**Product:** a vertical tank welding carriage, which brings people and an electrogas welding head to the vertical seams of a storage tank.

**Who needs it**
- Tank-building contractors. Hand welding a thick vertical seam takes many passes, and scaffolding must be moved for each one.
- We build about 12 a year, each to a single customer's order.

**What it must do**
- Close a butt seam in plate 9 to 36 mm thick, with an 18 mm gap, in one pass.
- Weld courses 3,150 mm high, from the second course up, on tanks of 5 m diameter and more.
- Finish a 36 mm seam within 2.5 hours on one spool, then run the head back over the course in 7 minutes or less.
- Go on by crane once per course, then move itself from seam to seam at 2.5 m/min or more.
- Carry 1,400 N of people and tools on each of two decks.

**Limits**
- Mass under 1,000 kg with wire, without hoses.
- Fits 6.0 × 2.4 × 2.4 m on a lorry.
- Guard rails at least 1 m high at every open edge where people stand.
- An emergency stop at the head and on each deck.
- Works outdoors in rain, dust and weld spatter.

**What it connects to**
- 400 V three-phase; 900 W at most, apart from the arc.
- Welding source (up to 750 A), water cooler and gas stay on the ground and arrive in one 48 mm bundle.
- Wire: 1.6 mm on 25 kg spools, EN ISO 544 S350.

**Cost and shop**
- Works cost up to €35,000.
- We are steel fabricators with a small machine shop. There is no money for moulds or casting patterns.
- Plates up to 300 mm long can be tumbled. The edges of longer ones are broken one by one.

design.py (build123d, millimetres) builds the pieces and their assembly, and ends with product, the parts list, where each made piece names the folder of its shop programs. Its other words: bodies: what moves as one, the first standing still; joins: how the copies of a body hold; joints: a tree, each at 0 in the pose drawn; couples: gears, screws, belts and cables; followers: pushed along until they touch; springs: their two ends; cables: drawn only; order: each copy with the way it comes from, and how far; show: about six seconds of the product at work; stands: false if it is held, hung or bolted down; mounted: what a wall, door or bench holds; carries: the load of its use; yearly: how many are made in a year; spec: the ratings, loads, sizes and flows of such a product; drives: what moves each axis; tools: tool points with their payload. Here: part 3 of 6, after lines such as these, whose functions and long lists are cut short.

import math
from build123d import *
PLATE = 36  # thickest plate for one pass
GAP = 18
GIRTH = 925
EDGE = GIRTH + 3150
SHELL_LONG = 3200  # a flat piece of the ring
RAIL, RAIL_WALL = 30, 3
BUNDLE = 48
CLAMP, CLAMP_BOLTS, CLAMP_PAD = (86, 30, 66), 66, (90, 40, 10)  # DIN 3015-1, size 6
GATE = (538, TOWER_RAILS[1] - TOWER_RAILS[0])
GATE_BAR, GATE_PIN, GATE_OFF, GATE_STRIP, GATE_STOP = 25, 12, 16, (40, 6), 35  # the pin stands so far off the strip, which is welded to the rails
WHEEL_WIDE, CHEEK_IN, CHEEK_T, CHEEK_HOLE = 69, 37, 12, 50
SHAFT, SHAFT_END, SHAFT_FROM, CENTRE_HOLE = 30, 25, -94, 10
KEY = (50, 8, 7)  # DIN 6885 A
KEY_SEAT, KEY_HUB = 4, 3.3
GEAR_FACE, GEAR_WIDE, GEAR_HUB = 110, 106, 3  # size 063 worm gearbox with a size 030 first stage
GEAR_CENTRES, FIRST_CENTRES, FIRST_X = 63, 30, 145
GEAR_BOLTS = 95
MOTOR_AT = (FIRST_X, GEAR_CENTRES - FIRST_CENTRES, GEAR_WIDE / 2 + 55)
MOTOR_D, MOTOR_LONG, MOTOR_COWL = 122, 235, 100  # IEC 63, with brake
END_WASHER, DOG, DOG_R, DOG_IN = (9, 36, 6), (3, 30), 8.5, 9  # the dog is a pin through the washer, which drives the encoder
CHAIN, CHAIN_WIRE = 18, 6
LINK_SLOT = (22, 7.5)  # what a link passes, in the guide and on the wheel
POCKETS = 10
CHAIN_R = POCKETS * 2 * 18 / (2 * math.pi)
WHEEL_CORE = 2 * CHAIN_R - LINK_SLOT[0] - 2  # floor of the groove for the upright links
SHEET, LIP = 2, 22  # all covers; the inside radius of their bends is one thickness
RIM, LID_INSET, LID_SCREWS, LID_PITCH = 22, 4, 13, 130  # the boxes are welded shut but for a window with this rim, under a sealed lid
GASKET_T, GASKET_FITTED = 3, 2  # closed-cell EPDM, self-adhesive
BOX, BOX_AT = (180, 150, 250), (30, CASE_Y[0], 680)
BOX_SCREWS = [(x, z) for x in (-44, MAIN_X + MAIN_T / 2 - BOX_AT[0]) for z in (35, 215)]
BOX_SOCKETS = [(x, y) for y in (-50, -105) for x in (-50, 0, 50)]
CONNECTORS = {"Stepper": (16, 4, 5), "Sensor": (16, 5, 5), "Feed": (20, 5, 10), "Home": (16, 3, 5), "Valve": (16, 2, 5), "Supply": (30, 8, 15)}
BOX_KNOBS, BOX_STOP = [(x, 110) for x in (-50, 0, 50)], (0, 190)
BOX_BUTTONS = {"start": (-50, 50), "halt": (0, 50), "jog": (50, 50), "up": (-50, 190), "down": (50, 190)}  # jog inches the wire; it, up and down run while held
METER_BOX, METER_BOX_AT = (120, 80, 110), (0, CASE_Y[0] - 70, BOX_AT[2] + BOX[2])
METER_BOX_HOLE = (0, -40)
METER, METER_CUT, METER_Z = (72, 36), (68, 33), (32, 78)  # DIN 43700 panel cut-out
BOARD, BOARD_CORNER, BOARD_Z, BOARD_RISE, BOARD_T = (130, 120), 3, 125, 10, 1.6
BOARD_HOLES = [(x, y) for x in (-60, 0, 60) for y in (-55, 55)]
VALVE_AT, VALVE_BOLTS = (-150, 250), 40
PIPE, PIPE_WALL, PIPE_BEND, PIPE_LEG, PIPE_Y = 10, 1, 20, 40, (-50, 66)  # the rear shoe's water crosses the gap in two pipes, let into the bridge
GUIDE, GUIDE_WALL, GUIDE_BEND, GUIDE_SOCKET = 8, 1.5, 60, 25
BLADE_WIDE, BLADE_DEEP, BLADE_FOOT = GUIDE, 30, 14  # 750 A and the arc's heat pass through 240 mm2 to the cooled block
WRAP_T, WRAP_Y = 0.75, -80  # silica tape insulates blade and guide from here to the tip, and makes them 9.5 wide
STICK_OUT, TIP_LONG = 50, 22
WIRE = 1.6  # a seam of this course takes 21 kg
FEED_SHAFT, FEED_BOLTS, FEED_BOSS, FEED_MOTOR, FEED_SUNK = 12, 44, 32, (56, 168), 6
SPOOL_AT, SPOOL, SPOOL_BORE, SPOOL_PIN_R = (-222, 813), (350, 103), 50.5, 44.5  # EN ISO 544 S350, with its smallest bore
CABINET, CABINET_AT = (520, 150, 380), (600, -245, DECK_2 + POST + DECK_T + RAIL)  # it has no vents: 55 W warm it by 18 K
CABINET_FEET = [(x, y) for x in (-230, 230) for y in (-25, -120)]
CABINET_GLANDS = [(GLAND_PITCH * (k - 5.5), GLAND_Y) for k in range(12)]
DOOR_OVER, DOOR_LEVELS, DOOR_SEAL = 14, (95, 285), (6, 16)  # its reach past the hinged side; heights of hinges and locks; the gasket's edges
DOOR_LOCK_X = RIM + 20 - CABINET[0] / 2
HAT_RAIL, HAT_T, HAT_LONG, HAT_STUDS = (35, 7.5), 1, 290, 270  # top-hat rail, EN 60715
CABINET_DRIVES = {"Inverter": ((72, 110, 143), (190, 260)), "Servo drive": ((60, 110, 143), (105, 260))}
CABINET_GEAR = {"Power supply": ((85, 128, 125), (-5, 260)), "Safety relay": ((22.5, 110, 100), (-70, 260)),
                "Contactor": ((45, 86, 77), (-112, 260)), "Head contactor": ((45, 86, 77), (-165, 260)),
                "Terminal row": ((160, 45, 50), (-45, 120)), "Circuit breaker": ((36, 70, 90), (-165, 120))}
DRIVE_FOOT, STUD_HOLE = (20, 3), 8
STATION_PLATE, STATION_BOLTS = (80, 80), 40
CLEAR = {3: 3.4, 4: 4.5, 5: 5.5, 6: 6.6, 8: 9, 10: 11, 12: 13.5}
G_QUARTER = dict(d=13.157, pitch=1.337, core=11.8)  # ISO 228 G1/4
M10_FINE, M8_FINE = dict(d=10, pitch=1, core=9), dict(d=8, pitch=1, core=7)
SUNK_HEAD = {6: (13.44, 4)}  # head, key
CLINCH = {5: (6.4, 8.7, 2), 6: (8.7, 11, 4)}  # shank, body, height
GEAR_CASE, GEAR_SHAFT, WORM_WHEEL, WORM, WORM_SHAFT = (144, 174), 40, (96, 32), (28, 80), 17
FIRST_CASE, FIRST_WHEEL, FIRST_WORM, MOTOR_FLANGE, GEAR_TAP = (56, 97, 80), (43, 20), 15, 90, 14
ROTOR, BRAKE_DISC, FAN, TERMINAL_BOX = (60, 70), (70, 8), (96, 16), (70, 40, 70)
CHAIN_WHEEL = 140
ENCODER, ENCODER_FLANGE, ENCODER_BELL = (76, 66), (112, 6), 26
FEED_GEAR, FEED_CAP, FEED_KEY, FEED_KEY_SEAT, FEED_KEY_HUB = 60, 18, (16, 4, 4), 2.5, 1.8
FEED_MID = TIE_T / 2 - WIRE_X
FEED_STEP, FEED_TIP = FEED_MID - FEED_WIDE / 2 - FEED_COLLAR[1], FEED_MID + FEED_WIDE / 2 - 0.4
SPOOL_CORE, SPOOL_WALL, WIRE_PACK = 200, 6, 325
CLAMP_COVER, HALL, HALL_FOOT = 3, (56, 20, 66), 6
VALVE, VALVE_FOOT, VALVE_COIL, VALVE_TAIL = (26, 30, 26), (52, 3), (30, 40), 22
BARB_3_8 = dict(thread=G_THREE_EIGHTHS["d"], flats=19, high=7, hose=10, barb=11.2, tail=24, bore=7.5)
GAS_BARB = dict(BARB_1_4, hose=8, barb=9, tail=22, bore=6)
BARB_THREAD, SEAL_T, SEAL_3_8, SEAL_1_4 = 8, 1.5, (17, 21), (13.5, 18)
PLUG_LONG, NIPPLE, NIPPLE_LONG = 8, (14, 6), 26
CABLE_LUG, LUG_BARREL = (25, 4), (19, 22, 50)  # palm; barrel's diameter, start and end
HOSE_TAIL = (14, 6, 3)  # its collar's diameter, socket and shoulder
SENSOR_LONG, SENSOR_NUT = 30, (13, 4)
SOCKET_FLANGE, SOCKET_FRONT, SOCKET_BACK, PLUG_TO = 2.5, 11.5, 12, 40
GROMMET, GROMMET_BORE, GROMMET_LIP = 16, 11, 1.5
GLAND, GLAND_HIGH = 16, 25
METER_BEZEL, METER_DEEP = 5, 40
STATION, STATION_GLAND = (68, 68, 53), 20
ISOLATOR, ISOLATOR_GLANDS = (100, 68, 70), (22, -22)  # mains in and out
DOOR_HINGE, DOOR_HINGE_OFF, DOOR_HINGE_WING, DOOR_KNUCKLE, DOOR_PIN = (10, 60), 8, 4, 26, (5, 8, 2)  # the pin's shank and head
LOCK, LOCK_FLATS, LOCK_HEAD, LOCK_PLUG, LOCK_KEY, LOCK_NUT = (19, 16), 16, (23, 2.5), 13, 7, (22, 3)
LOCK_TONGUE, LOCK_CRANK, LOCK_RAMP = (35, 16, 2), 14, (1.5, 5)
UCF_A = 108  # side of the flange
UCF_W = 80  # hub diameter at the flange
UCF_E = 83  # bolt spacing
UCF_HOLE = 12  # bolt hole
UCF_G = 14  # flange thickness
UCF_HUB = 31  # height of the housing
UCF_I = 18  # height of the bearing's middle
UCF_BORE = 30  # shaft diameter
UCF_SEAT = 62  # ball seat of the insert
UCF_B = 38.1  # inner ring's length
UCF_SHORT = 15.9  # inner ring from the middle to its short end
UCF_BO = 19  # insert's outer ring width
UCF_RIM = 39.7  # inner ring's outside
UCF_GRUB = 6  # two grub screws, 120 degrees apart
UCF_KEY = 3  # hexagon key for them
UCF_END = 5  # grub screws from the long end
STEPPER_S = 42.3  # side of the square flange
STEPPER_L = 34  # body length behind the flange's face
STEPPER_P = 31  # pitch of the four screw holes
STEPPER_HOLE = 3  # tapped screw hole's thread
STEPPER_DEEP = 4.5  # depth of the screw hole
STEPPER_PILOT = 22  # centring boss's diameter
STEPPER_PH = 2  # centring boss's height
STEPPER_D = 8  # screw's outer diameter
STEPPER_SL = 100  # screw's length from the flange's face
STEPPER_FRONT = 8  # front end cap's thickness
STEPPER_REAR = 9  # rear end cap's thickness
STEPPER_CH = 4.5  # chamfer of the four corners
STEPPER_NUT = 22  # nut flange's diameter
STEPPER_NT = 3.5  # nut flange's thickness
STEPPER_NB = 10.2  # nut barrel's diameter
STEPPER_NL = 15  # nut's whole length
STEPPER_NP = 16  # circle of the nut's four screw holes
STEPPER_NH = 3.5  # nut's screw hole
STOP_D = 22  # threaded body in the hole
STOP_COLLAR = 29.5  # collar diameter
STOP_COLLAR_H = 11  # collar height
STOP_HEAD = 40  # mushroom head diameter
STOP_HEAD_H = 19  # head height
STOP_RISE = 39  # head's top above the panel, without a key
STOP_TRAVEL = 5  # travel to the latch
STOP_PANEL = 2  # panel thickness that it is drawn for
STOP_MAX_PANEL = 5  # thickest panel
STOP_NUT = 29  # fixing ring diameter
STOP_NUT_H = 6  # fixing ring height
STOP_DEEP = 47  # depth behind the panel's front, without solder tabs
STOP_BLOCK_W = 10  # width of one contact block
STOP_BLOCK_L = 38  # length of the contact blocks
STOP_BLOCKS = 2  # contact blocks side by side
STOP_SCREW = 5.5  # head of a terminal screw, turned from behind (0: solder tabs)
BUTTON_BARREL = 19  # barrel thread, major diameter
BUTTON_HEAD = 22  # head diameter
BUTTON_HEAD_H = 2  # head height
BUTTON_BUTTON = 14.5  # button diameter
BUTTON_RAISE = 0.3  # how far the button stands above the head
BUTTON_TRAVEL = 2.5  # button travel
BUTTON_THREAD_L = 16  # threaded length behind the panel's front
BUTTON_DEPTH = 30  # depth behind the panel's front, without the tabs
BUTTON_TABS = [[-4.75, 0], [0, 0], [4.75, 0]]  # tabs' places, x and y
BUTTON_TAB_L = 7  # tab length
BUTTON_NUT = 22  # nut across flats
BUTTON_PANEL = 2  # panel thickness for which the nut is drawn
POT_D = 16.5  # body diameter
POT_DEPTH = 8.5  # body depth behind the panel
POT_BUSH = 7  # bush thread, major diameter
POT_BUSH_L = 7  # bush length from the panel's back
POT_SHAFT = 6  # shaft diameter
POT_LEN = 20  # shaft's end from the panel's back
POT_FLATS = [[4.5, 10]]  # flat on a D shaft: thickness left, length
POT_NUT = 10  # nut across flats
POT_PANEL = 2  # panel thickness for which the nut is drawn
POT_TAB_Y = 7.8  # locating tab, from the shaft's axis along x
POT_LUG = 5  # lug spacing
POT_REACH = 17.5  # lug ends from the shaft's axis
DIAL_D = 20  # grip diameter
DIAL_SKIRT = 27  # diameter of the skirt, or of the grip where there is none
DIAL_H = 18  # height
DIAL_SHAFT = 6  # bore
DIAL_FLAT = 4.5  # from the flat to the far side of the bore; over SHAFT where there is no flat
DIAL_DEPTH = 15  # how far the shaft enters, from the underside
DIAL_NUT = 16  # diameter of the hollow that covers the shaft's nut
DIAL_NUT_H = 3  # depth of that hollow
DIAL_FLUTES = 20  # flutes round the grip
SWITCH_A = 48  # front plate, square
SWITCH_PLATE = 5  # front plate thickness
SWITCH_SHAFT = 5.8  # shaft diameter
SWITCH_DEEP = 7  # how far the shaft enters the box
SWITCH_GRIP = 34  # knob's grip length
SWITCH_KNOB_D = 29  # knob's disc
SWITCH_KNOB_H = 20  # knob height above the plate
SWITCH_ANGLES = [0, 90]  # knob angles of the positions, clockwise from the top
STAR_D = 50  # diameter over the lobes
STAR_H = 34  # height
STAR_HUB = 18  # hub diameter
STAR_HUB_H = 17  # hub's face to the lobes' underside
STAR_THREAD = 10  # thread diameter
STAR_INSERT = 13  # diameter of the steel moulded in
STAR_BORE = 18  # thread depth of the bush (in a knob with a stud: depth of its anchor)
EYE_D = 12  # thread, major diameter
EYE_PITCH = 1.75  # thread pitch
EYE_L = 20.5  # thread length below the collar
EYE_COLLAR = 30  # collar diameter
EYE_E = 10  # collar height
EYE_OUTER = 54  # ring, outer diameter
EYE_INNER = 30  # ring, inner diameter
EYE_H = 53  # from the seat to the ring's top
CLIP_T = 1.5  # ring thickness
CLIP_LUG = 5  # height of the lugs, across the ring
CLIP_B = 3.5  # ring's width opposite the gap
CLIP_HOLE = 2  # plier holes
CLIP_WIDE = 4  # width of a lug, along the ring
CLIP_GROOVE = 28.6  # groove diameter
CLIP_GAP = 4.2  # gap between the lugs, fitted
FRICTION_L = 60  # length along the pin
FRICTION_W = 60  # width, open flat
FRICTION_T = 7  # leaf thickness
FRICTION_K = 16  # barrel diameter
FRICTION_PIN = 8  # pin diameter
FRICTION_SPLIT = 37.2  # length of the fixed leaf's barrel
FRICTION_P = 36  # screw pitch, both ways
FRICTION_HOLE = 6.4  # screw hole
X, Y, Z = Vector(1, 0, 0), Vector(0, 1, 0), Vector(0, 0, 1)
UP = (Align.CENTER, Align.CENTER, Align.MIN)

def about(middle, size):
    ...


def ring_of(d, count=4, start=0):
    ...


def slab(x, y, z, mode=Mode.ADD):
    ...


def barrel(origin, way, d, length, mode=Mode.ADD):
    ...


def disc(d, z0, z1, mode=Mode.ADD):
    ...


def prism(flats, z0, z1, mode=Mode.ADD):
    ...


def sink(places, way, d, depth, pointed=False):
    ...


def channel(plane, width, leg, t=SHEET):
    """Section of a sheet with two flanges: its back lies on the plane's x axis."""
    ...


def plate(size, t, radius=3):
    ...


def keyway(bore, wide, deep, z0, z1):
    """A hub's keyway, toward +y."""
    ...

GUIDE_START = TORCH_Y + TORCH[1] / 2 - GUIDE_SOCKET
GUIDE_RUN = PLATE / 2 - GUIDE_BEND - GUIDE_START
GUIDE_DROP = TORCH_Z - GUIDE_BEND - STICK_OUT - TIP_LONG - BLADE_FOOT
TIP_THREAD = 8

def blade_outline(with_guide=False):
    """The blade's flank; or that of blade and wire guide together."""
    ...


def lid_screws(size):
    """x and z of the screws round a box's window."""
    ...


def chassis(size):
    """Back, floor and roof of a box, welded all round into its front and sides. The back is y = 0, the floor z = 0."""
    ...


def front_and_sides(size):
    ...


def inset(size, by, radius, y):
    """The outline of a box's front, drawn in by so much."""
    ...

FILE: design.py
def shell(size):
    """Front and sides, with the window."""
    with BuildPart() as part:
        add(front_and_sides(size))
        extrude(inset(size, RIM, 3, -size[1]), amount=-SHEET, mode=Mode.SUBTRACT)
    return part.part


def lid_face(size):
    return -size[1] - GASKET_FITTED - SHEET


def lid(size, t=SHEET, y=None):
    y = y or lid_face(size)
    with BuildPart() as part:
        extrude(inset(size, LID_INSET, 6, y), amount=-t)
        sink([(x, y, z) for x, z in lid_screws(size)], Y, CLEAR[5], t)
    return part.part


def gasket(size):
    """Drawn as it is cut; the lid squeezes it by a third."""
    y = lid_face(size) + SHEET
    with BuildPart() as part:
        add(lid(size, GASKET_T, y))
        extrude(inset(size, RIM, 3, y), amount=-GASKET_T, mode=Mode.SUBTRACT)
    return part.part


def board_holes():
    return [(x, BOARD_Z + y) for x, y in BOARD_HOLES]


def make_control_chassis():
    offset = Vector(METER_BOX_AT) - Vector(BOX_AT)
    with BuildPart() as part:
        add(chassis(BOX))
        sink([(x, 0, z) for x, z in BOX_SCREWS], -Y, CLEAR[5], SHEET)
        sink([(x, 0, z) for x, z in board_holes()], -Y, 4.2, SHEET)
        for place, (d, _, _) in zip(BOX_SOCKETS, CONNECTORS.values()):
            sink([(*place, 0)], Z, d + 0.2, SHEET)
        sink([offset + Vector(METER_BOX_HOLE)], -Z, GROMMET, SHEET)
    return part.part


def make_control_shell():
    with BuildPart() as part:
        add(shell(BOX))
        sink([(x, -BOX[1], z) for x, z in lid_screws(BOX)], Y, CLINCH[5][0], SHEET)
    return part.part


def make_control_gasket():
    return gasket(BOX)


def make_control_lid():
    face = lambda points, dx=0: [(x + dx, lid_face(BOX), z) for x, z in points]
    with BuildPart() as part:
        add(lid(BOX))
        sink(face([BOX_STOP]), Y, 22.3, SHEET)
        sink(face(BOX_BUTTONS.values()), Y, 19.2, SHEET)
        sink(face(BOX_KNOBS), Y, 7.3, SHEET)
        sink(face(BOX_KNOBS, POT_TAB_Y), Y, 3, SHEET)  # under the knob's skirt
    return part.part


def make_meter_chassis():
    with BuildPart() as part:
        add(chassis(METER_BOX))
        sink([(*METER_BOX_HOLE, 0)], Z, GROMMET, SHEET)
    return part.part


def make_meter_lid():
    """It is welded on: the meters are wired before they are pushed in."""
    with BuildPart() as part:
        add(front_and_sides(METER_BOX))
        for z in METER_Z:
            slab(about(0, METER_CUT[0]), (-METER_BOX[1], SHEET - METER_BOX[1]), about(z, METER_CUT[1]), Mode.SUBTRACT)
    return part.part


def make_cabinet_chassis():
    with BuildPart() as part:
        add(chassis(CABINET))
        sink([(*p, 0) for p in CABINET_FEET], Z, CLINCH[6][0], SHEET)
        sink([(*p, 0) for p in CABINET_GLANDS], Z, GLAND + 0.2, SHEET)
    return part.part


def make_cabinet_shell():
    return shell(CABINET)


def make_cabinet_gasket():
    """A narrow strip, which the locks squeeze by a third with 330 N."""
    y = lid_face(CABINET) + SHEET
    with BuildPart() as part:
        extrude(inset(CABINET, DOOR_SEAL[0], 6, y), amount=-GASKET_T)
        extrude(inset(CABINET, DOOR_SEAL[1], 3, y), amount=-GASKET_T, mode=Mode.SUBTRACT)
    return part.part


def make_cabinet_lid():
    """The door. Lips over the roof and under the floor stiffen it, and shed the rain."""
    (wide, _, high), face = CABINET, lid_face(CABINET)
    with BuildPart() as part:
        extrude(channel(Plane((wide / 2 + DOOR_OVER, face, high / 2), x_dir=Z, z_dir=-X), high + 4 * SHEET, LIP), amount=wide + DOOR_OVER)
        with BuildSketch(Plane.XZ.offset(-face)):
            with Locations(*[(DOOR_LOCK_X, z) for z in DOOR_LEVELS]):
                add(lock_section(0.2))
        extrude(amount=-SHEET, mode=Mode.SUBTRACT)
    return part.part


def make_control_board():
    with BuildPart() as part:
        with BuildSketch():
            RectangleRounded(*BOARD, BOARD_CORNER)
            with Locations(*BOARD_HOLES):
                Circle(1.6, mode=Mode.SUBTRACT)
        extrude(amount=BOARD_T)
    return part.part


# ======== Units as sold

def make_ucf_housing():
    with BuildPart() as housing:
        with BuildSketch():
            RectangleRounded(UCF_A, UCF_A, (UCF_A - UCF_E) / 2)
        extrude(amount=UCF_G)
        fillet(housing.edges().group_by(Axis.Z)[-1], 1.5)
        with Locations((0, 0, UCF_G)):
            Cone(UCF_W / 2 - 0.5, 0.46 * UCF_W, UCF_HUB - UCF_G, align=(Align.CENTER, Align.CENTER, Align.MIN))
        with Locations(Pos(0, 0, (UCF_G + UCF_HUB) / 2 + 1) * Rot(0, 0, -90) * Rot(0, 90, 0)):  # the grease nipple
            Cylinder(3.5, UCF_W / 2 + 4, align=(Align.CENTER, Align.CENTER, Align.MIN))
            Cylinder(2.2, UCF_W / 2 + 8, align=(Align.CENTER, Align.CENTER, Align.MIN))
        with Locations((0, 0, UCF_I)):
            Sphere(UCF_SEAT / 2 + 0.05, mode=Mode.SUBTRACT)  # the insert swivels in this seat
        with Locations((0, 0, UCF_I / 2)):
            Box(UCF_SEAT + 0.1, UCF_BO + 0.6, UCF_I, mode=Mode.SUBTRACT)  # the insert goes in here, turned on edge
        Cylinder(0.42 * UCF_A, 0.7 * UCF_G, mode=Mode.SUBTRACT)  # the back is hollow
        with GridLocations(UCF_E, UCF_E, 2, 2):
            Cylinder(UCF_HOLE / 2, 3 * UCF_G, mode=Mode.SUBTRACT)
    return housing.part


def make_ucf_outer_ring():
    with BuildPart() as ring:
        Sphere(UCF_SEAT / 2)
        Cylinder(UCF_SEAT, UCF_BO, mode=Mode.INTERSECT)
        Cylinder(UCF_RIM / 2 + 0.05, UCF_BO, mode=Mode.SUBTRACT)
        with Locations((0, 0, -UCF_BO / 2), (0, 0, UCF_BO / 2)):
            Cylinder(0.2 * UCF_RIM + 0.3 * UCF_SEAT, 2.4, mode=Mode.SUBTRACT)  # the seals lie a little deep
    return Pos(0, 0, UCF_I) * ring.part


def make_ucf_inner_ring():
    with BuildPart() as ring:
        Cylinder(UCF_RIM / 2, UCF_B, align=(Align.CENTER, Align.CENTER, Align.MIN))
        chamfer(ring.edges().filter_by(GeomType.CIRCLE), 0.6)
        Cylinder(UCF_BORE / 2, 3 * UCF_B, mode=Mode.SUBTRACT)
        for turn in (-100, 20):
            side = Pos(0, 0, UCF_B - UCF_END) * Rot(0, 0, turn) * Pos(UCF_RIM / 2, 0, 0) * Rot(0, 90, 0)
            with Locations(side):
                Cylinder(UCF_GRUB / 2, 1.6, mode=Mode.SUBTRACT)  # a grub screw, just under the surface
            with BuildSketch(Plane(side)):
                RegularPolygon(UCF_KEY / math.sqrt(3), 6)
            extrude(amount=-3, mode=Mode.SUBTRACT)
    return Pos(0, 0, UCF_I - UCF_SHORT) * ring.part


def make_stepper_caps():
    with BuildPart() as caps:
        with Locations((0, 0, -STEPPER_FRONT / 2)):
            Box(STEPPER_S, STEPPER_S, STEPPER_FRONT)
        with Locations((0, 0, STEPPER_REAR / 2 - STEPPER_L)):
            Box(STEPPER_S, STEPPER_S, STEPPER_REAR)
        chamfer(caps.edges().filter_by(Axis.Z), STEPPER_CH)
        with Locations((0, 0, STEPPER_PH / 2)):
            Cylinder(STEPPER_PILOT / 2, STEPPER_PH)
        with Locations((0, 0, STEPPER_PH)):
            Hole(STEPPER_D / 2 + 0.1, STEPPER_PH + STEPPER_FRONT - 1)
        with Locations(*[(x, y, 0) for x in (-STEPPER_P / 2, STEPPER_P / 2) for y in (-STEPPER_P / 2, STEPPER_P / 2)]):
            Hole(STEPPER_HOLE / 2, STEPPER_DEEP)
        with Locations(*[(x, y, -STEPPER_L + 0.6) for x in (-STEPPER_P / 2, STEPPER_P / 2) for y in (-STEPPER_P / 2, STEPPER_P / 2)]):
            Cylinder((STEPPER_S - STEPPER_P) / 4, 1.2, mode=Mode.SUBTRACT)  # the case screws' heads lie in these
        with Locations((0, -STEPPER_S / 2, STEPPER_REAR * 0.6 - STEPPER_L)):
            Box(16, 12, 5, mode=Mode.SUBTRACT)  # socket for the leads' plug
        with Locations(*[Location((2 * k - 5, -STEPPER_S / 2 + 3.5, STEPPER_REAR * 0.6 - STEPPER_L), (90, 0, 0)) for k in range(6)]):
            Cylinder(0.3, 5.5)  # its six pins
    return caps.part


def make_stepper_stator():
    with BuildPart() as stator:
        with Locations((0, 0, (STEPPER_REAR - STEPPER_L - STEPPER_FRONT) / 2)):
            Box(STEPPER_S, STEPPER_S, STEPPER_L - STEPPER_FRONT - STEPPER_REAR)
        chamfer(stator.edges().filter_by(Axis.Z), STEPPER_CH)
    return stator.part


def make_stepper_screw():
    low = 1.2 - STEPPER_FRONT
    with BuildPart() as screw:
        with Locations((0, 0, (STEPPER_SL + low) / 2)):
            Cylinder(STEPPER_D / 2, STEPPER_SL - low)
        chamfer(screw.edges().group_by(Axis.Z)[-1], 0.8)
    return screw.part


def make_stepper_nut():
    mid = (STEPPER_SL + STEPPER_PH) / 2
    with BuildPart() as nut:
        with Locations((0, 0, mid)):
            Cylinder(STEPPER_NB / 2, STEPPER_NL)
        with Locations((0, 0, mid + STEPPER_NL / 2 - 1.5 - STEPPER_NT / 2)):
            Cylinder(STEPPER_NUT / 2, STEPPER_NT)
            with PolarLocations(STEPPER_NP / 2, 4):
                Cylinder(STEPPER_NH / 2, STEPPER_NT, mode=Mode.SUBTRACT)
        with Locations((0, 0, mid)):
            Cylinder(STEPPER_D / 2 + 0.05, STEPPER_NL, mode=Mode.SUBTRACT)
    return nut.part


def make_stop_body():
    with BuildPart() as body:
        Cylinder(STOP_COLLAR / 2, STOP_COLLAR_H, align=(Align.CENTER, Align.CENTER, Align.MIN))
        fillet(body.edges().group_by(Axis.Z)[-1], 1.2)
        Cylinder(STOP_D / 2, STOP_MAX_PANEL + STOP_NUT_H + 2, rotation=(180, 0, 0), align=(Align.CENTER, Align.CENTER, Align.MIN))
        with Locations((0, 0, STOP_COLLAR_H)):
            Cylinder(0.41 * STOP_D + 0.15, 2 * STOP_TRAVEL + 2, mode=Mode.SUBTRACT)  # the head's stem slides here
    return body.part

def make_stop_head():
    with BuildPart() as head:
        with Locations((0, 0, STOP_RISE - STOP_HEAD_H / 2)):
            Cylinder(STOP_HEAD / 2, STOP_HEAD_H)
        fillet(head.edges().group_by(Axis.Z)[-1], 0.5 * STOP_HEAD_H)
        fillet(head.edges().group_by(Axis.Z)[0], 1.5)
        with Locations((0, 0, STOP_COLLAR_H - 0.8)):
            Cylinder(0.41 * STOP_D, STOP_RISE - STOP_COLLAR_H - 2, align=(Align.CENTER, Align.CENTER, Align.MIN))
        with BuildSketch(Plane.XY.offset(STOP_RISE)):  # arrows that show the way to turn
            for a in (0, 120, 240):
                SlotArc(CenterArc((0, 0), 0.19 * STOP_HEAD, a, 60), 0.035 * STOP_HEAD)
                with Locations(Location((0.19 * STOP_HEAD * math.cos(math.radians(a)), 0.19 * STOP_HEAD * math.sin(math.radians(a)), 0), (0, 0, a + 30))):
                    RegularPolygon(0.07 * STOP_HEAD, 3)
        extrude(amount=-0.7, mode=Mode.SUBTRACT)
    return head.part


def make_stop_nut():
    with BuildPart() as nut:
        with Locations((0, 0, -STOP_PANEL - STOP_NUT_H / 2)):
            Cylinder(STOP_NUT / 2, STOP_NUT_H)
            with PolarLocations(STOP_NUT / 2, 12):
                Cylinder(0.05 * STOP_NUT, STOP_NUT_H, mode=Mode.SUBTRACT)
            Cylinder(STOP_D / 2, STOP_NUT_H, mode=Mode.SUBTRACT)
    return nut.part


def make_stop_contacts():
    top = -STOP_MAX_PANEL - STOP_NUT_H - 2
    with BuildPart() as contacts:
        with Locations((0, 0, top - 3)):
            Box(STOP_COLLAR, STOP_COLLAR, 6)  # coupling on the body's end
        fillet(contacts.edges().filter_by(Axis.Z), 2)
        with Locations((0, 0, (top - 6 - STOP_DEEP) / 2)):
            with GridLocations(STOP_BLOCK_W, 0, STOP_BLOCKS, 1):
                Box(STOP_BLOCK_W - 0.3, STOP_BLOCK_L, STOP_DEEP + top - 6)
        with GridLocations(STOP_BLOCK_W, STOP_BLOCK_L, STOP_BLOCKS, 2):
            with Locations((0, 0, 8 - STOP_DEEP)):
                Box(4.5, 12, 4.5, mode=Mode.SUBTRACT)  # the wire goes in at the block's end
        with GridLocations(STOP_BLOCK_W, STOP_BLOCK_L - 10, STOP_BLOCKS, 2):
            with Locations((0, 0, -STOP_DEEP)):
                Cylinder(STOP_SCREW / 2 + 0.5, 6, mode=Mode.SUBTRACT)
            with Locations((0, 0, 2.2 - STOP_DEEP)):
                Cylinder(STOP_SCREW / 2, 2.4)  # terminal screw, sunk
            with Locations((0, 0, 1 - STOP_DEEP)):
                Box(STOP_SCREW, 1, 1.6, mode=Mode.SUBTRACT)
    return contacts.part


def make_button_body():
    with BuildPart() as body:
        with Locations((0, 0, BUTTON_HEAD_H / 2)):
            Cylinder(BUTTON_HEAD / 2, BUTTON_HEAD_H)
        chamfer(body.edges().sort_by(Axis.Z)[-1], 0.8)
        with Locations((0, 0, -BUTTON_THREAD_L / 2)):
            Cylinder(BUTTON_BARREL / 2, BUTTON_THREAD_L)
        with Locations((0, 0, -BUTTON_DEPTH / 2)):
            Cylinder(BUTTON_BARREL / 2 - 1, BUTTON_DEPTH)  # plastic switch block
        with Locations(*[(x, y, -BUTTON_DEPTH - BUTTON_TAB_L / 2) for x, y in BUTTON_TABS]):
            Box(0.5, 2.8, BUTTON_TAB_L)
        with Locations(*[Location((x, y, -BUTTON_DEPTH - BUTTON_TAB_L + 2), (0, 90, 0)) for x, y in BUTTON_TABS]):
            Cylinder(0.6, 1, mode=Mode.SUBTRACT)
        with Locations((0, 0, BUTTON_HEAD_H - 2.6 - BUTTON_TRAVEL)):
            Cylinder(BUTTON_BUTTON / 2 + 0.1, 9, align=(Align.CENTER, Align.CENTER, Align.MIN), mode=Mode.SUBTRACT)
    return body.part


def make_button_button():
    with BuildPart() as button:
        with Locations((0, 0, BUTTON_HEAD_H - 2.5)):
            Cylinder(BUTTON_BUTTON / 2, 2.5 + BUTTON_RAISE, align=(Align.CENTER, Align.CENTER, Align.MIN))
        fillet(button.edges().sort_by(Axis.Z)[-1], 0.25)
    return button.part


def make_button_nut():
    with BuildPart() as nut:
        with BuildSketch(Plane.XY.offset(-BUTTON_PANEL)):
            RegularPolygon(BUTTON_NUT / 2, 6, major_radius=False)
            Circle(BUTTON_BARREL / 2 + 0.04, mode=Mode.SUBTRACT)
        extrude(amount=-3)
    return nut.part


def make_pot_body():
    with BuildPart() as body:
        with Locations((0, 0, -POT_DEPTH / 2)):
            Cylinder(POT_D / 2, POT_DEPTH)
        fillet(body.edges().sort_by(Axis.Z)[0], 0.8)
        with Locations((0, -POT_REACH / 2 + 2.5, -2.6)):  # the track's board, with the lugs riveted on
            Box(3 * POT_LUG - 1, POT_REACH - 5, 1.4)
        with Locations(*[(x, -POT_REACH / 2, -3.55) for x in (-POT_LUG, 0, POT_LUG)]):
            Box(2.2, POT_REACH, 0.5)
        with Locations(*[(x, 1 - POT_REACH, -3.55) for x in (-POT_LUG, 0, POT_LUG)]):
            Cylinder(0.6, 1, mode=Mode.SUBTRACT)
        with Locations((0, 0, POT_BUSH_L / 2)):
            Cylinder(POT_BUSH / 2, POT_BUSH_L)
        chamfer(body.edges().sort_by(Axis.Z)[-1], 0.3)
        with Locations((POT_TAB_Y, 0, 0.5)):
            Box(0.9, 2.4, 2)  # bent from the front plate
        with Locations((0, 0, -1.5)):
            Cylinder(POT_SHAFT / 2 + 0.06, POT_BUSH_L + 2, align=(Align.CENTER, Align.CENTER, Align.MIN), mode=Mode.SUBTRACT)
    return body.part


def make_pot_shaft():
    with BuildPart() as shaft:
        with Locations((0, 0, POT_LEN / 2 - 0.7)):
            Cylinder(POT_SHAFT / 2, POT_LEN + 1.4)
        chamfer(shaft.edges().sort_by(Axis.Z)[-1], 0.5)
        for thick, length in POT_FLATS:
            with Locations((0, thick - POT_SHAFT / 2 + 5, POT_LEN - length / 2)):
                Box(10, 10, length, mode=Mode.SUBTRACT)
    return shaft.part


def make_pot_nut():
    with BuildPart() as nut:
        with BuildSketch(Plane.XY.offset(POT_PANEL)):
            Circle(POT_NUT / 2 + 0.8)  # washer
        extrude(amount=0.5)
        with BuildSketch(Plane.XY.offset(POT_PANEL + 0.5)):
            RegularPolygon(POT_NUT / 2, 6, major_radius=False)
        extrude(amount=2)
        with Locations((0, 0, POT_PANEL)):
            Cylinder(POT_BUSH / 2 + 0.03, 10, mode=Mode.SUBTRACT)
    return nut.part


def make_dial_knob():
    low = Align.CENTER, Align.CENTER, Align.MIN
    with BuildPart() as knob:
        Cylinder(DIAL_SKIRT / 2, 1.5, align=low)
        with Locations((0, 0, 1.5)):
            Cone(DIAL_SKIRT / 2, DIAL_D / 2, 1.5, align=low)
        with BuildSketch(Plane.XY.offset(3)):
            Circle(DIAL_D / 2)
            with PolarLocations(DIAL_D / 2 + 0.25, DIAL_FLUTES, 180 / DIAL_FLUTES):
                Circle(0.055 * DIAL_D + 0.1, mode=Mode.SUBTRACT)
        extrude(amount=DIAL_H - 4)
        with Locations((0, 0, DIAL_H - 1)):
            Cone(DIAL_D / 2, DIAL_D / 2 - 0.8, 1, align=low)
        Cylinder(DIAL_NUT / 2, DIAL_NUT_H, align=low, mode=Mode.SUBTRACT)
        if DIAL_NUT > 11:  # larger knobs are hollow round the hub
            with BuildSketch():
                Circle(DIAL_NUT / 2)
                Circle(4.75, mode=Mode.SUBTRACT)
            extrude(amount=DIAL_H - 2.5, mode=Mode.SUBTRACT)
        with BuildSketch():
            Circle(DIAL_SHAFT / 2)
            with Locations((0, DIAL_FLAT)):
                Rectangle(DIAL_SHAFT, DIAL_SHAFT, mode=Mode.SUBTRACT)  # the shaft's flat
        extrude(amount=DIAL_DEPTH, mode=Mode.SUBTRACT)
        with Locations((0, 0.25 * DIAL_D, DIAL_H - 0.4)):
            Box(1.2, 0.3 * DIAL_D, 0.4, align=low, mode=Mode.SUBTRACT)  # pointer line
    return knob.part


def isolator_glands():
    return [Vector(x, -ISOLATOR[1] / 2, STATION_GLAND) for x in ISOLATOR_GLANDS]


def make_isolator():
    wide, high, deep = ISOLATOR
    face = deep + SWITCH_PLATE
    with BuildPart() as part:
        add(plate((wide, high), deep, 6))
        with Locations((0, 0, deep)):
            add(plate((SWITCH_A, SWITCH_A), SWITCH_PLATE))
        slab(about(0, wide - 6), (9 - high / 2, high / 2 - 3), (10, deep - SWITCH_DEEP - 3), Mode.SUBTRACT)
        sink([(0, 0, face)], -Z, SWITCH_KNOB_D + 1, 1.5)  # the knob's seat
        sink([(0, 0, face)], -Z, SWITCH_SHAFT + 0.2, SWITCH_PLATE + SWITCH_DEEP + 0.5)
        with Locations(*[Rot(0, 0, -a) * Pos(0, SWITCH_KNOB_D / 2 + 2.8, face) for a in SWITCH_ANGLES]):
            Box(1, 3, 0.8, mode=Mode.SUBTRACT)  # a mark for each position
        sink(isolator_glands(), Y, GLAND, 9)
        sink([(x, 0, 0) for x in about(0, STATION_BOLTS)], Z, 5, 8)
    return part.part


def make_switch_knob():
    with BuildPart() as knob:
        with Locations((0, 0, SWITCH_PLATE + 1)):
            Cylinder(SWITCH_KNOB_D / 2, 4.6)
        with BuildSketch(Plane.XY.offset(SWITCH_PLATE + 3)):
            SlotOverall(SWITCH_GRIP, 0.27 * SWITCH_KNOB_D, rotation=90)
        extrude(amount=SWITCH_KNOB_H - 3, taper=3)
        fillet(knob.edges().group_by(Axis.Z)[-1], 1)
        with Locations((0, 0.3 * SWITCH_GRIP, SWITCH_PLATE + SWITCH_KNOB_H)):
            Box(1.2, 0.3 * SWITCH_GRIP, 0.8, mode=Mode.SUBTRACT)  # pointer line
        disc(SWITCH_SHAFT, -SWITCH_DEEP, SWITCH_PLATE)
    return knob.part


def make_star_knob():
    with BuildPart() as knob:
        with BuildSketch(Plane.XY.offset(STAR_HUB_H)) as star:
            Circle(STAR_D / 2)
            with PolarLocations(STAR_D * 0.56, 7):
                Circle(STAR_D * 0.15, mode=Mode.SUBTRACT)
            fillet(star.vertices(), STAR_D * 0.06)
        extrude(amount=STAR_H - STAR_HUB_H)
        with Locations((0, 0, STAR_H - STAR_D * 0.9)):
            Sphere(STAR_D * 0.9, mode=Mode.INTERSECT)  # domed top
        fillet(knob.faces().sort_by(Axis.Z)[-1].edges(), STAR_D * 0.03)
        Cylinder(STAR_HUB / 2, STAR_HUB_H, align=(Align.CENTER, Align.CENTER, Align.MIN))
        Cylinder(STAR_INSERT / 2, STAR_BORE + 1, align=(Align.CENTER, Align.CENTER, Align.MIN), mode=Mode.SUBTRACT)
    return knob.part


def make_star_insert():
    with BuildPart() as insert:
        Cylinder(STAR_INSERT / 2, STAR_BORE + 1, align=(Align.CENTER, Align.CENTER, Align.MIN))
        Cylinder(STAR_THREAD / 2, STAR_BORE, align=(Align.CENTER, Align.CENTER, Align.MIN), mode=Mode.SUBTRACT)
    return insert.part


def make_eye_bolt():
    wire = (EYE_OUTER - EYE_INNER) / 2
    middle = EYE_H - EYE_OUTER / 2
    with BuildPart() as bolt:
        Cylinder(EYE_D / 2, EYE_L, align=(Align.CENTER, Align.CENTER, Align.MAX))
        chamfer(bolt.faces().sort_by(Axis.Z)[0].edges(), EYE_PITCH * 0.6)
        # the collar rises as a cone into the ring
        Cylinder(EYE_COLLAR / 2, 0.45 * EYE_E, align=(Align.CENTER, Align.CENTER, Align.MIN))
        with Locations((0, 0, 0.45 * EYE_E)):
            Cone(0.49 * EYE_COLLAR, 0.28 * wire, 0.55 * EYE_E, align=(Align.CENTER, Align.CENTER, Align.MIN))
        with Locations(Location((0, 0, middle), (90, 0, 0))):
            Torus(EYE_OUTER / 2 - wire / 2, wire / 2)
    return bolt.part


def make_clip_ring():
    inner = CLIP_GROOVE / 2  # it sits on the groove's floor
    across = CLIP_GAP / 2 + CLIP_WIDE / 2  # from the middle to a plier hole
    with BuildPart() as ring:
        with BuildSketch() as flat:
            with Locations((0, 0.2 * CLIP_B)):
                Circle(inner + 0.8 * CLIP_B)  # off centre: the ring thins towards its lugs
            with Locations((-across, -0.6 * inner), (across, -0.6 * inner)):
                Rectangle(CLIP_WIDE, inner + CLIP_LUG, align=(Align.CENTER, Align.MAX))
            Circle(inner + CLIP_LUG, mode=Mode.INTERSECT)
            Circle(inner, mode=Mode.SUBTRACT)
            Rectangle(CLIP_GAP, inner + 2 * CLIP_LUG, align=(Align.CENTER, Align.MAX), mode=Mode.SUBTRACT)
            fillet(flat.vertices(), 0.15 * CLIP_B)
            down = math.sqrt((inner + CLIP_LUG - CLIP_HOLE) ** 2 - across**2)
            with Locations((-across, -down), (across, -down)):
                Circle(CLIP_HOLE / 2, mode=Mode.SUBTRACT)  # for the pliers
        extrude(amount=CLIP_T)
    return ring.part


def friction_leaf(side, low, high):
    """A leaf whose barrel reaches from low to high along the pin."""
    inner = FRICTION_K / 2 + 0.3
    with BuildPart() as leaf:
        with Locations((side * (FRICTION_W / 2 + inner) / 2, 0, FRICTION_T / 2)):
            Box(FRICTION_W / 2 - inner, FRICTION_L, FRICTION_T)
        fillet(leaf.edges().filter_by(Axis.Z).sort_by(lambda e: side * e.center().X)[-2:], 3)
        with Locations((side * (inner + 0.1) / 2, (low + high) / 2, FRICTION_T / 2)):
            Box(inner + 0.1, high - low, FRICTION_T)
        barrel((0, low, FRICTION_K / 2), Y, FRICTION_K, high - low)
        with Locations(*[(side * FRICTION_P / 2, y, FRICTION_T) for y in about(0, FRICTION_P)]):
            CounterSinkHole(FRICTION_HOLE / 2, SUNK_HEAD[6][0] / 2, counter_sink_angle=90)
    return leaf.part


def make_fixed_leaf():
    with BuildPart() as leaf:
        add(friction_leaf(-1, -FRICTION_L / 2, FRICTION_SPLIT - FRICTION_L / 2))
        barrel((0, 0, FRICTION_K / 2), Y, FRICTION_PIN, FRICTION_L / 2 - 0.5)
    return leaf.part


def make_moving_leaf():
    with BuildPart() as leaf:
        add(friction_leaf(1, FRICTION_SPLIT - FRICTION_L / 2 + 0.2, FRICTION_L / 2))
        sink([(0, 0, FRICTION_K / 2)], Y, FRICTION_PIN + 0.04, FRICTION_L / 2)
    return leaf.part


def knuckle(long, bore):
    """Part of a weld-on hinge: the pin is z, and the face that is welded lies toward -x."""
    with BuildPart() as part:
        disc(DOOR_HINGE[0], *about(0, long))
        slab((-DOOR_HINGE_OFF, 0), about(0, DOOR_HINGE_WING), about(0, long))
        disc(bore, *about(0, long), Mode.SUBTRACT)
    return part.part


def make_hinge_fork():
    with BuildPart() as part:
        add(knuckle(DOOR_HINGE[1], DOOR_PIN[0]))
        disc(DOOR_HINGE[0] + 1, *about(0, DOOR_KNUCKLE + 0.2), Mode.SUBTRACT)
    return part.part


def make_hinge_knuckle():
    return knuckle(DOOR_KNUCKLE, DOOR_PIN[0] + 0.1)


def make_hinge_pin():
    with BuildPart() as part:
        add(shank(DOOR_PIN[0], DOOR_HINGE[1]))
        disc(DOOR_PIN[1], 0, DOOR_PIN[2])
    return part.part


def make_gate_strip():
    """The gate's pin is z, and its lower bar lies at z = 0."""
    high, reach = GATE[1], GATE_BAR / 2 + 0.2
    with BuildPart() as part:
        slab((GATE_OFF, GATE_OFF + GATE_STRIP[1]), about(0, GATE_STRIP[0]), (-RAIL / 2, high + RAIL / 2))
        for foot in (reach, high - reach - 40):
            disc(GATE_PIN + 10, foot, foot + 40)
            slab((0, GATE_OFF), about(0, 10), (foot, foot + 40))
        disc(GATE_PIN + 0.1, 0, high, Mode.SUBTRACT)
    return part.part


def make_ladder_gate():
    long, high = GATE
    with BuildPart() as part:
        disc(GATE_PIN, 0, high)
        for z in (0, high):
            barrel((7, 0, z), -X, GATE_BAR, long + 7)
        barrel((15 - long, 0, 0), Z, GATE_BAR - 5, high)
    return part.part


def lock_section(play=0):
    with BuildSketch() as section:
        Circle((LOCK[0] + play) / 2)
        Rectangle(2 * LOCK[0], LOCK_FLATS + play, mode=Mode.INTERSECT)
    return section.sketch


def make_door_lock():
    """The door's face is z = 0."""
    with BuildPart() as part:
        disc(LOCK_HEAD[0], 0, LOCK_HEAD[1])
        chamfer(part.edges().group_by(Axis.Z)[-1], 1)
        extrude(lock_section(), amount=-LOCK[1])
        disc(LOCK_PLUG + 0.1, -LOCK[1], LOCK_HEAD[1], Mode.SUBTRACT)
    return part.part


def make_door_lock_plug():
    with BuildPart() as part:
        disc(LOCK_PLUG, -LOCK[1] - 0.2, LOCK_HEAD[1])
        slab(about(0, LOCK_KEY), about(0, LOCK_KEY), (-LOCK_KEY, LOCK_HEAD[1]), Mode.SUBTRACT)
    return part.part


def make_door_lock_tongue():
    """It is cranked forward to the cabinet's rim, and its bevels draw the door in."""
    (long, wide, t), root, grip = LOCK_TONGUE, -LOCK[1] - 0.2, -2 * SHEET - GASKET_FITTED
    with BuildPart() as part:
        for z, back in ((grip - LOCK_RAMP[0], 0), (grip, LOCK_RAMP[1])):
            with BuildSketch(Plane((LOCK_CRANK, 0, z))):
                Rectangle(long - LOCK_CRANK - back, wide - 2 * back, align=(Align.MIN, Align.CENTER))
        loft()
        slab((LOCK_CRANK, long), about(0, wide), (grip - t, grip - LOCK_RAMP[0]))
        slab((LOCK_CRANK, LOCK_CRANK + t), about(0, wide), (root - t, grip - t))
        slab((0, LOCK_CRANK), about(0, wide), (root - t, root))
        disc(wide, root - t, root)
        prism(8, root - t - 3.5, root - t)  # its screw
    return part.part


def make_tank_shell():
    with BuildPart() as part:
        slab(about(0, SHELL_LONG), (0, PLATE), (0, EDGE))
        slab(about(0, GAP), (0, PLATE), (GIRTH, EDGE), Mode.SUBTRACT)
        slab(about(0, SHELL_LONG), (0, 2), (GIRTH - 24, GIRTH), Mode.SUBTRACT)  # the girth seam, ground back
    return part.part


# The gear motor's parts have its output axis as z and its face toward the wheel at z = 0.
GEAR_MID = GEAR_WIDE / 2
FRAME_LONG = MOTOR_LONG - MOTOR_COWL
TERMINAL_AT = (FIRST_X, MOTOR_AT[1] + MOTOR_D / 2 - 10 + TERMINAL_BOX[1], MOTOR_AT[2] + FRAME_LONG / 2)


def on_worm(x):
    return (x, GEAR_CENTRES, GEAR_MID)


def on_motor(z):
    return Vector(MOTOR_AT) + Z * z


def make_gearbox_case():
    half, cut = GEAR_CASE[0] / 2, Mode.SUBTRACT
    with BuildPart() as part:
        with BuildSketch():
            with Locations((0, GEAR_CASE[1] / 2 - half)):
                RectangleRounded(*GEAR_CASE, 10)
        extrude(amount=GEAR_WIDE)
        for z in (0, GEAR_WIDE - 20):  # cast hollows round each flange
            with BuildSketch(Plane.XY.offset(z)):
                with Locations((0, GEAR_CASE[1] / 2 - half)):
                    RectangleRounded(GEAR_CASE[0] - 16, GEAR_CASE[1] - 16, 4)
                Circle(GEAR_BOLTS / 2 + 10, mode=cut)
            extrude(amount=20, mode=cut)
        barrel(on_worm(half), X, 70, FIRST_X - half)
        slab(about(FIRST_X, FIRST_CASE[0]), about(GEAR_CENTRES - 8, FIRST_CASE[1]), about(GEAR_MID, FIRST_CASE[2]))
        barrel(on_motor(0), -Z, MOTOR_FLANGE, MOTOR_AT[2] - GEAR_MID - FIRST_CASE[2] / 2)
        disc(GEAR_SHAFT + 0.1, 0, GEAR_WIDE, cut)
        disc(WORM_WHEEL[0] + 3, *about(GEAR_MID, WORM_WHEEL[1] + 0.2), cut)
        barrel(on_worm(-WORM[1] / 2 - 0.1), X, WORM[0] + 3, WORM[1] + 0.2, cut)
        barrel(on_worm(-60.5), X, WORM_SHAFT + 0.1, FIRST_X + 81, cut)
        barrel(on_worm(FIRST_X - FIRST_WHEEL[1] / 2 - 1), X, FIRST_WHEEL[0] + 3, FIRST_WHEEL[1] + 2, cut)
        barrel(on_motor(0), -Z, FIRST_WORM + 0.1, MOTOR_AT[2] - GEAR_MID + 30.5, cut)
        sink([(*p, 0) for p in ring_of(GEAR_BOLTS)], Z, 8, GEAR_TAP)
        sink([(*p, GEAR_WIDE) for p in ring_of(GEAR_BOLTS)], -Z, 8, GEAR_TAP)
    return part.part


def make_worm_wheel():
    with BuildPart() as part:
        disc(GEAR_SHAFT, -GEAR_HUB, GEAR_WIDE + GEAR_HUB)
        disc(WORM_WHEEL[0], *about(GEAR_MID, WORM_WHEEL[1]))
        disc(SHAFT_END, -GEAR_HUB, GEAR_WIDE + GEAR_HUB, Mode.SUBTRACT)
        keyway(SHAFT_END, KEY[1], KEY_HUB, -GEAR_HUB, GEAR_WIDE + GEAR_HUB)
    return part.part


def make_worm_shaft():
    with BuildPart() as part:
        barrel(on_worm(-60), X, WORM_SHAFT, FIRST_X + 80)
        barrel(on_worm(-WORM[1] / 2), X, *WORM)
        barrel(on_worm(FIRST_X - FIRST_WHEEL[1] / 2), X, *FIRST_WHEEL)
    return part.part


def make_motor_frame():
    with BuildPart() as part:
        with BuildSketch(Plane(on_motor(0))):
            Circle(MOTOR_D / 2 - 9)
            with PolarLocations(MOTOR_D / 2 - 5, 16, 360 / 32):
                Rectangle(10, 4)
        extrude(amount=FRAME_LONG)
        x, y, z = TERMINAL_AT
        slab(about(x, TERMINAL_BOX[0]), (y - TERMINAL_BOX[1] - 12, y), about(z, TERMINAL_BOX[2]))
        barrel(on_motor(0), Z, FIRST_WORM + 0.1, FRAME_LONG, Mode.SUBTRACT)
        barrel(on_motor((FRAME_LONG - ROTOR[1]) / 2 - 0.1), Z, ROTOR[0] + 0.8, ROTOR[1] + 0.2, Mode.SUBTRACT)
    return part.part


def make_motor_brake(fan=True):
    """Spring brake and cowl; a servo motor's is closed, over its encoder."""
    with BuildPart() as part:
        barrel(on_motor(FRAME_LONG), Z, MOTOR_D, MOTOR_COWL)
        fillet(part.edges().group_by(Axis.Z)[-1], 12)
        barrel(on_motor(FRAME_LONG), Z, BRAKE_DISC[0] + 4, BRAKE_DISC[1] + 0.6, Mode.SUBTRACT)
        barrel(on_motor(FRAME_LONG), Z, FIRST_WORM + 2, MOTOR_COWL / 2, Mode.SUBTRACT)
        barrel(on_motor(FRAME_LONG + 40), Z, MOTOR_D - 14, MOTOR_COWL - 44, Mode.SUBTRACT)
        if fan:
            sink([on_motor(MOTOR_LONG) + Vector(p) for p in ring_of(70, 12) + ring_of(36, 6)], -Z, 11, 4)
    return part.part


def make_motor_rotor(fan=True):
    tail = MOTOR_LONG - 35
    with BuildPart() as part:
        barrel(on_motor(tail), -Z, FIRST_WORM, tail + MOTOR_AT[2] - GEAR_MID + 30)
        barrel(on_motor((FRAME_LONG - ROTOR[1]) / 2), Z, *ROTOR)
        barrel(on_motor(FRAME_LONG + 0.3), Z, *BRAKE_DISC)
        with BuildSketch(Plane(on_motor(tail))):
            Circle(12 if fan else FAN[0] / 4)  # the fan's hub, or the encoder
            if fan:
                with PolarLocations(FAN[0] / 4, 6):
                    Rectangle(FAN[0] / 2, 3)
        extrude(amount=FAN[1])
    return part.part


def make_chain_wheel():
    """Pockets for the links that lie flat, and a groove for the upright ones."""
    with BuildPart() as part:
        disc(60, *about(0, WHEEL_WIDE))
        disc(CHAIN_WHEEL, *about(0, 44))
        add(collar(WHEEL_CORE, CHAIN_WHEEL + 2, LINK_SLOT[1], -LINK_SLOT[1] / 2), mode=Mode.SUBTRACT)
        for way in (Vector(p) for p in ring_of(2, POCKETS)):
            with BuildSketch(Plane(way * (CHAIN_R - LINK_SLOT[1] / 2), x_dir=Z.cross(way), z_dir=way)):
                SlotOverall(CHAIN + 2 * CHAIN_WIRE + 1, LINK_SLOT[0])
            extrude(amount=CHAIN_WHEEL / 4, mode=Mode.SUBTRACT)
        disc(SHAFT, *about(0, WHEEL_WIDE), Mode.SUBTRACT)
        keyway(SHAFT, KEY[1], KEY_HUB, *about(0, WHEEL_WIDE))
    return part.part


def make_encoder_case():
    with BuildPart() as part:
        disc(ENCODER_FLANGE[0], 0, ENCODER_FLANGE[1])
        disc(ENCODER[0], 0, ENCODER_BELL + ENCODER[1])
        fillet(part.edges().group_by(Axis.Z)[-1], 6)
        disc(GEAR_SHAFT + 10, 0, ENCODER_BELL, Mode.SUBTRACT)
        disc(10.1, ENCODER_BELL, ENCODER_BELL + 30, Mode.SUBTRACT)
        disc(ENCODER[0] - 10, ENCODER_BELL + 20, ENCODER_BELL + 30.1, Mode.SUBTRACT)
        sink([(*p, 0) for p in ring_of(GEAR_BOLTS)], Z, CLEAR[8], ENCODER_FLANGE[1])
    return part.part


def make_encoder_spindle():
    """The dog on the shaft's end drives it by a radial slot, so the two needn't be in line."""
    fork = (ENCODER_BELL - 8, ENCODER_BELL - 1)
    with BuildPart() as part:
        disc(2 * DOG_R + 10, *fork)
        slab((DOG_R - 3, 2 * DOG_R), about(0, DOG[0] + 0.06), fork, Mode.SUBTRACT)
        disc(10, fork[1], ENCODER_BELL + 30)
        disc(50, ENCODER_BELL + 20.1, ENCODER_BELL + 30)
    return part.part


def make_feed_gearbox():
    with BuildPart() as part:
        disc(FEED_MOTOR[0], -FEED_GEAR, 0)
        disc(FEED_BOSS - 0.03, 0, 3)
        disc(15.1, -30, 3, Mode.SUBTRACT)
        disc(30, -30, -20, Mode.SUBTRACT)
        sink([(*p, 0) for p in ring_of(FEED_BOLTS, 4, 45)], -Z, 5, 11)
    return part.part


def make_feed_motor():
    with BuildPart() as part:
        disc(FEED_MOTOR[0] - 2, FEED_CAP - FEED_MOTOR[1], -FEED_GEAR)
        disc(FEED_MOTOR[0] - 8, -FEED_MOTOR[1], FEED_CAP - FEED_MOTOR[1])  # encoder
        fillet(part.edges().group_by(Axis.Z)[0], 3)
    return part.part


def make_feed_shaft():
    with BuildPart() as part:
        disc(29, -29.9, -20.1)
        disc(15, -21, FEED_STEP)
        disc(FEED_SHAFT - 0.02, FEED_STEP, FEED_TIP)
        with BuildSketch(Plane((0, FEED_SHAFT / 2 - FEED_KEY_SEAT, FEED_MID), x_dir=Z, z_dir=Y)):
            SlotOverall(*FEED_KEY[:2])
        extrude(amount=FEED_KEY[2], mode=Mode.SUBTRACT)
        sink([(0, 0, FEED_TIP)], -Z, 5, 12)
    return part.part


def make_spool():
    with BuildPart() as part:
        disc(SPOOL[0], 0, SPOOL[1])
        disc(SPOOL[0], SPOOL_WALL, SPOOL[1] - SPOOL_WALL, Mode.SUBTRACT)
        disc(SPOOL_CORE, 0, SPOOL[1])
        disc(SPOOL_BORE, 0, SPOOL[1], Mode.SUBTRACT)
        sink([(*p, 0) for p in ring_of(0.72 * SPOOL_CORE, 8, 22.5)], Z, 46, SPOOL[1])
        sink([(SPOOL_PIN_R, 0, 0)], Z, 10, 20)
    return part.part


def make_wire_pack():
    return collar(SPOOL_CORE, WIRE_PACK, SPOOL[1] - 2 * SPOOL_WALL, SPOOL_WALL)


def make_clamp_half():
    with BuildPart() as part:
        add(plate(CLAMP[:2], CLAMP[2] / 2, 6))
        sink([(0, -CLAMP[1] / 2, CLAMP[2] / 2)], Y, BUNDLE, CLAMP[1])
        sink([(x, 0, 0) for x in about(0, CLAMP_BOLTS)], Z, CLEAR[6], CLAMP[2])
    return part.part


def make_clamp_cover():
    with BuildPart() as part:
        add(plate(CLAMP[:2], CLAMP_COVER, 6))
        sink([(x, 0, 0) for x in about(0, CLAMP_BOLTS)], Z, CLEAR[6], CLAMP_COVER)
    return part.part


def make_current_sensor():
    with BuildPart() as part:
        slab(about(0, CLAMP[0]), about(0, HALL[1]), (0, HALL_FOOT))
        slab(about(0, HALL[0] - 2), about(0, HALL[1]), (0, HALL[2]))
        barrel((0, -HALL[1] / 2, CLAMP[2] / 2), Y, HALL[0] + 6, HALL[1])
        sink([(0, -HALL[1] / 2, CLAMP[2] / 2)], Y, BUNDLE + 2, HALL[1])
        sink([(x, 0, 0) for x in about(0, CLAMP_BOLTS)], Z, CLEAR[6], HALL_FOOT)
        sink([(x, 0, HALL_FOOT) for x in about(0, CLAMP_BOLTS)], Z, 11, HALL[2])
    return part.part


VALVE_PORT = VALVE_FOOT[1] + VALVE[2] / 2
VALVE_TOP = VALVE_FOOT[1] + VALVE[2] + VALVE_COIL[1]


def make_gas_valve():
    reach = VALVE[1] / 2 + VALVE_TAIL
    with BuildPart() as part:
        slab(about(0, VALVE_FOOT[0]), about(0, VALVE[1]), (0, VALVE_FOOT[1]))
        slab(about(0, VALVE[0]), about(0, VALVE[1]), (0, VALVE_FOOT[1] + VALVE[2]))
        disc(VALVE_COIL[0], VALVE_TOP - VALVE_COIL[1], VALVE_TOP)
        barrel((0, -reach, VALVE_PORT), Y, GAS_BARB["barb"], 2 * reach)
        sink([(0, -reach, VALVE_PORT)], Y, 4, 2 * reach)
        sink([(x, 0, 0) for x in about(0, VALVE_BOLTS)], Z, CLEAR[5], VALVE_FOOT[1])
    return part.part


def barbs(foot, hose, barb, tail):
    neck = 0.2 * tail
    disc(hose, foot, foot + neck)
    with Locations(*[(0, 0, foot + neck * k) for k in range(1, 5)]):
        Cone(barb / 2, hose / 2 - 0.1, neck, align=UP)


def hose_barb(thread, flats, high, hose, barb, tail, bore):
    pitch = G_QUARTER["pitch"]
    with BuildPart() as part:
        prism(flats, 0, high)
        disc(thread, -BARB_THREAD, -pitch)
        disc(thread - 1.3 * pitch, -pitch, 0)
        barbs(high, hose, barb, tail)
        disc(bore, -BARB_THREAD, high + tail, Mode.SUBTRACT)
    return part.part


def make_hose_tail():
    """The pipe's end is z = 0."""
    d, deep, high = HOSE_TAIL
    with BuildPart() as part:
        disc(d, -deep, high)
        barbs(high, *(BARB_3_8[size] for size in ("hose", "barb", "tail")))
        disc(PIPE + 0.1, -deep, 0, Mode.SUBTRACT)
        disc(BARB_3_8["bore"], 0, high + BARB_3_8["tail"], Mode.SUBTRACT)
    return part.part


def make_water_plug():
    with BuildPart() as part:
        disc(M10_FINE["d"], -PLUG_LONG, 0)
        prism(5, -4, 0, Mode.SUBTRACT)
    return part.part


def make_conduit_nipple():
    with BuildPart() as part:
        disc(M10_FINE["d"], -PLUG_LONG, 0)
        prism(NIPPLE[0], 0, NIPPLE[1])
        disc(13, NIPPLE[1], NIPPLE_LONG)
        disc(3, -PLUG_LONG, NIPPLE_LONG, Mode.SUBTRACT)
    return part.part


def make_contact_tip():
    with BuildPart() as part:
        disc(6, -TIP_THREAD, 0)
        disc(8, 0, TIP_LONG)
        chamfer(part.edges().group_by(Axis.Z)[-1], 2)
        with Locations(*[(x, 0, 6) for x in about(0, 8)]):
            Box(1, 8, 6, mode=Mode.SUBTRACT)  # spanner flats
        disc(WIRE + 0.3, -TIP_THREAD, TIP_LONG, Mode.SUBTRACT)
    return part.part


def make_torch_wrap():
    """Drawn about the blade's origin."""
    inside, wide = blade_outline(with_guide=True), BLADE_WIDE / 2 + WRAP_T
    with BuildPart() as part:
        with BuildSketch(Plane.YZ):
            offset(Plane.YZ.to_local_coords(inside), WRAP_T)
        extrude(amount=wide, both=True)
        extrude(inside, amount=BLADE_WIDE / 2, both=True, mode=Mode.SUBTRACT)
        slab(about(0, 2 * wide), (WRAP_Y - GUIDE_START, GUIDE_RUN + 2 * GUIDE_BEND), (-GUIDE_BEND - GUIDE_DROP - BLADE_FOOT, GUIDE), Mode.INTERSECT)
    return part.part


def make_cable_lug():
    d, start, end = LUG_BARREL
    with BuildPart() as part:
        with BuildSketch():
            Circle(CABLE_LUG[0] / 2)
            Rectangle(start + 6, CABLE_LUG[0], align=(Align.MIN, Align.CENTER))
            Circle(6.5, mode=Mode.SUBTRACT)
        extrude(amount=CABLE_LUG[1])
        barrel((start, 0, d / 2 + 0.2), X, d, end - start)
        sink([(end, 0, d / 2 + 0.2)], -X, 13.5, end - start - 8)
    return part.part


def make_inductive_switch():
    with BuildPart() as part:
        disc(M8_FINE["d"], 0, SENSOR_LONG)
        chamfer(part.edges().filter_by(GeomType.CIRCLE), 0.4)
    return part.part


def socket(d, pins, _):
    """The panel's back is z = 0."""
    with BuildPart() as part:
        disc(d + 3, -SOCKET_FLANGE, 0)
        disc(d, -7.5, SOCKET_FRONT)
        disc(d - 2.8, 0.5, SOCKET_FRONT, Mode.SUBTRACT)
        for x, y in ring_of(d / 2, pins):
            barrel((x, y, -SOCKET_BACK), Z, d / 10, 6)
    return part.part


def plug(d, *_):
    with BuildPart() as part:
        disc(d + 3, SHEET + 2.5, 15)
        disc(d, 0, SOCKET_FRONT, Mode.SUBTRACT)
        disc(d - 3.1, 1, 15)
        disc(d + 1, 15, PLUG_TO - 9)
        disc(d - 4, 15, PLUG_TO)
        slab(about(0, d + 2), about(0, 7), (PLUG_TO - 7, PLUG_TO - 1))  # cable grip
        disc(CORD if d > 20 else LEAD, PLUG_TO - 12, PLUG_TO, Mode.SUBTRACT)
    return part.part


def make_gland():
    with BuildPart() as part:
        disc(GLAND, -8, 0)
        prism(19, 0, 3.5)
        disc(15.2, 3.5, 5.5)
        disc(21.2, 5.5, GLAND_HIGH)
        fillet(part.edges().group_by(Axis.Z)[-1], 3)
        disc(10, -8, GLAND_HIGH, Mode.SUBTRACT)
    return part.part


def make_grommet():
    with BuildPart() as part:
        disc(GROMMET + 2 * GROMMET_LIP, *about(0, 2 * (SHEET + GROMMET_LIP)))
        fillet(part.edges().filter_by(GeomType.CIRCLE), 1)
        add(collar(GROMMET, 2 * GROMMET, 2 * SHEET, -SHEET), mode=Mode.SUBTRACT)
        disc(GROMMET_BORE, *about(0, GROMMET), Mode.SUBTRACT)
    return part.part


def make_meter():
    with BuildPart() as part:
        add(plate(METER, METER_BEZEL, 2))
        slab(about(0, METER[0] - 14), about(0, METER[1] - 14), (METER_BEZEL - 1, METER_BEZEL), Mode.SUBTRACT)
        slab(about(0, METER_CUT[0] - 0.4), about(0, METER_CUT[1] - 0.4), (-METER_DEEP, 0))
        for side in (-1, 1):  # sprung catches
            edge = side * METER_CUT[0] / 2
            with BuildSketch(Plane.XZ):
                Polygon((edge - side, -SHEET), (edge + side * 0.5, -SHEET), (edge - side, -SHEET - 10), align=None)
            extrude(amount=5, both=True)
            slab(about(edge - side * 2.5, 2), about(0, 12), (-SHEET - 16, 0), Mode.SUBTRACT)
    return part.part


def cabinet_unit(size):
    """Its back is z = 0; the terminals are in the step along each end."""
    wide, deep, high = size
    with BuildPart() as part:
        slab(about(0, wide), about(0, high), (0, deep - 15))
        slab(about(0, wide), about(0, high - 30), (0, deep))
        count = int(wide // 7)
        sink([(7 * (k - (count - 1) / 2), y, deep - 15) for k in range(count) for y in about(0, high - 14)], -Z, 4.5, 4)
    return part.part


def drive_unit(name):
    """A foot at each end goes over a stud."""
    size = CABINET_DRIVES[name][0]
    with BuildPart() as part:
        add(cabinet_unit(size))
        slab(about(0, size[0]), about(0, size[2] + 2 * DRIVE_FOOT[0]), (0, DRIVE_FOOT[1]))
        sink([(0, y, 0) for y in about(0, size[2] + DRIVE_FOOT[0])], Z, STUD_HOLE, DRIVE_FOOT[1])
    return part.part

def rail_unit(name):
    """Two sprung catches hook behind the lips of a top-hat rail."""
    size, edge = CABINET_GEAR[name][0], HAT_RAIL[0] / 2
    with BuildPart() as part:
        add(cabinet_unit(size))
        for side in (-1, 1):
            slab(about(0, size[0]), about(side * (edge + 1), 4), (0, 15), Mode.SUBTRACT)
            with BuildSketch(Plane.YZ):
                Polygon(*[(side * (edge + y), z) for y, z in ((0, 15), (0, -HAT_T), (-0.6, -HAT_T), (0.3, -HAT_T - 2), (1.5, -HAT_T - 2), (1.5, 15))], align=None)
            extrude(amount=size[0] / 2, both=True)
    return part.part
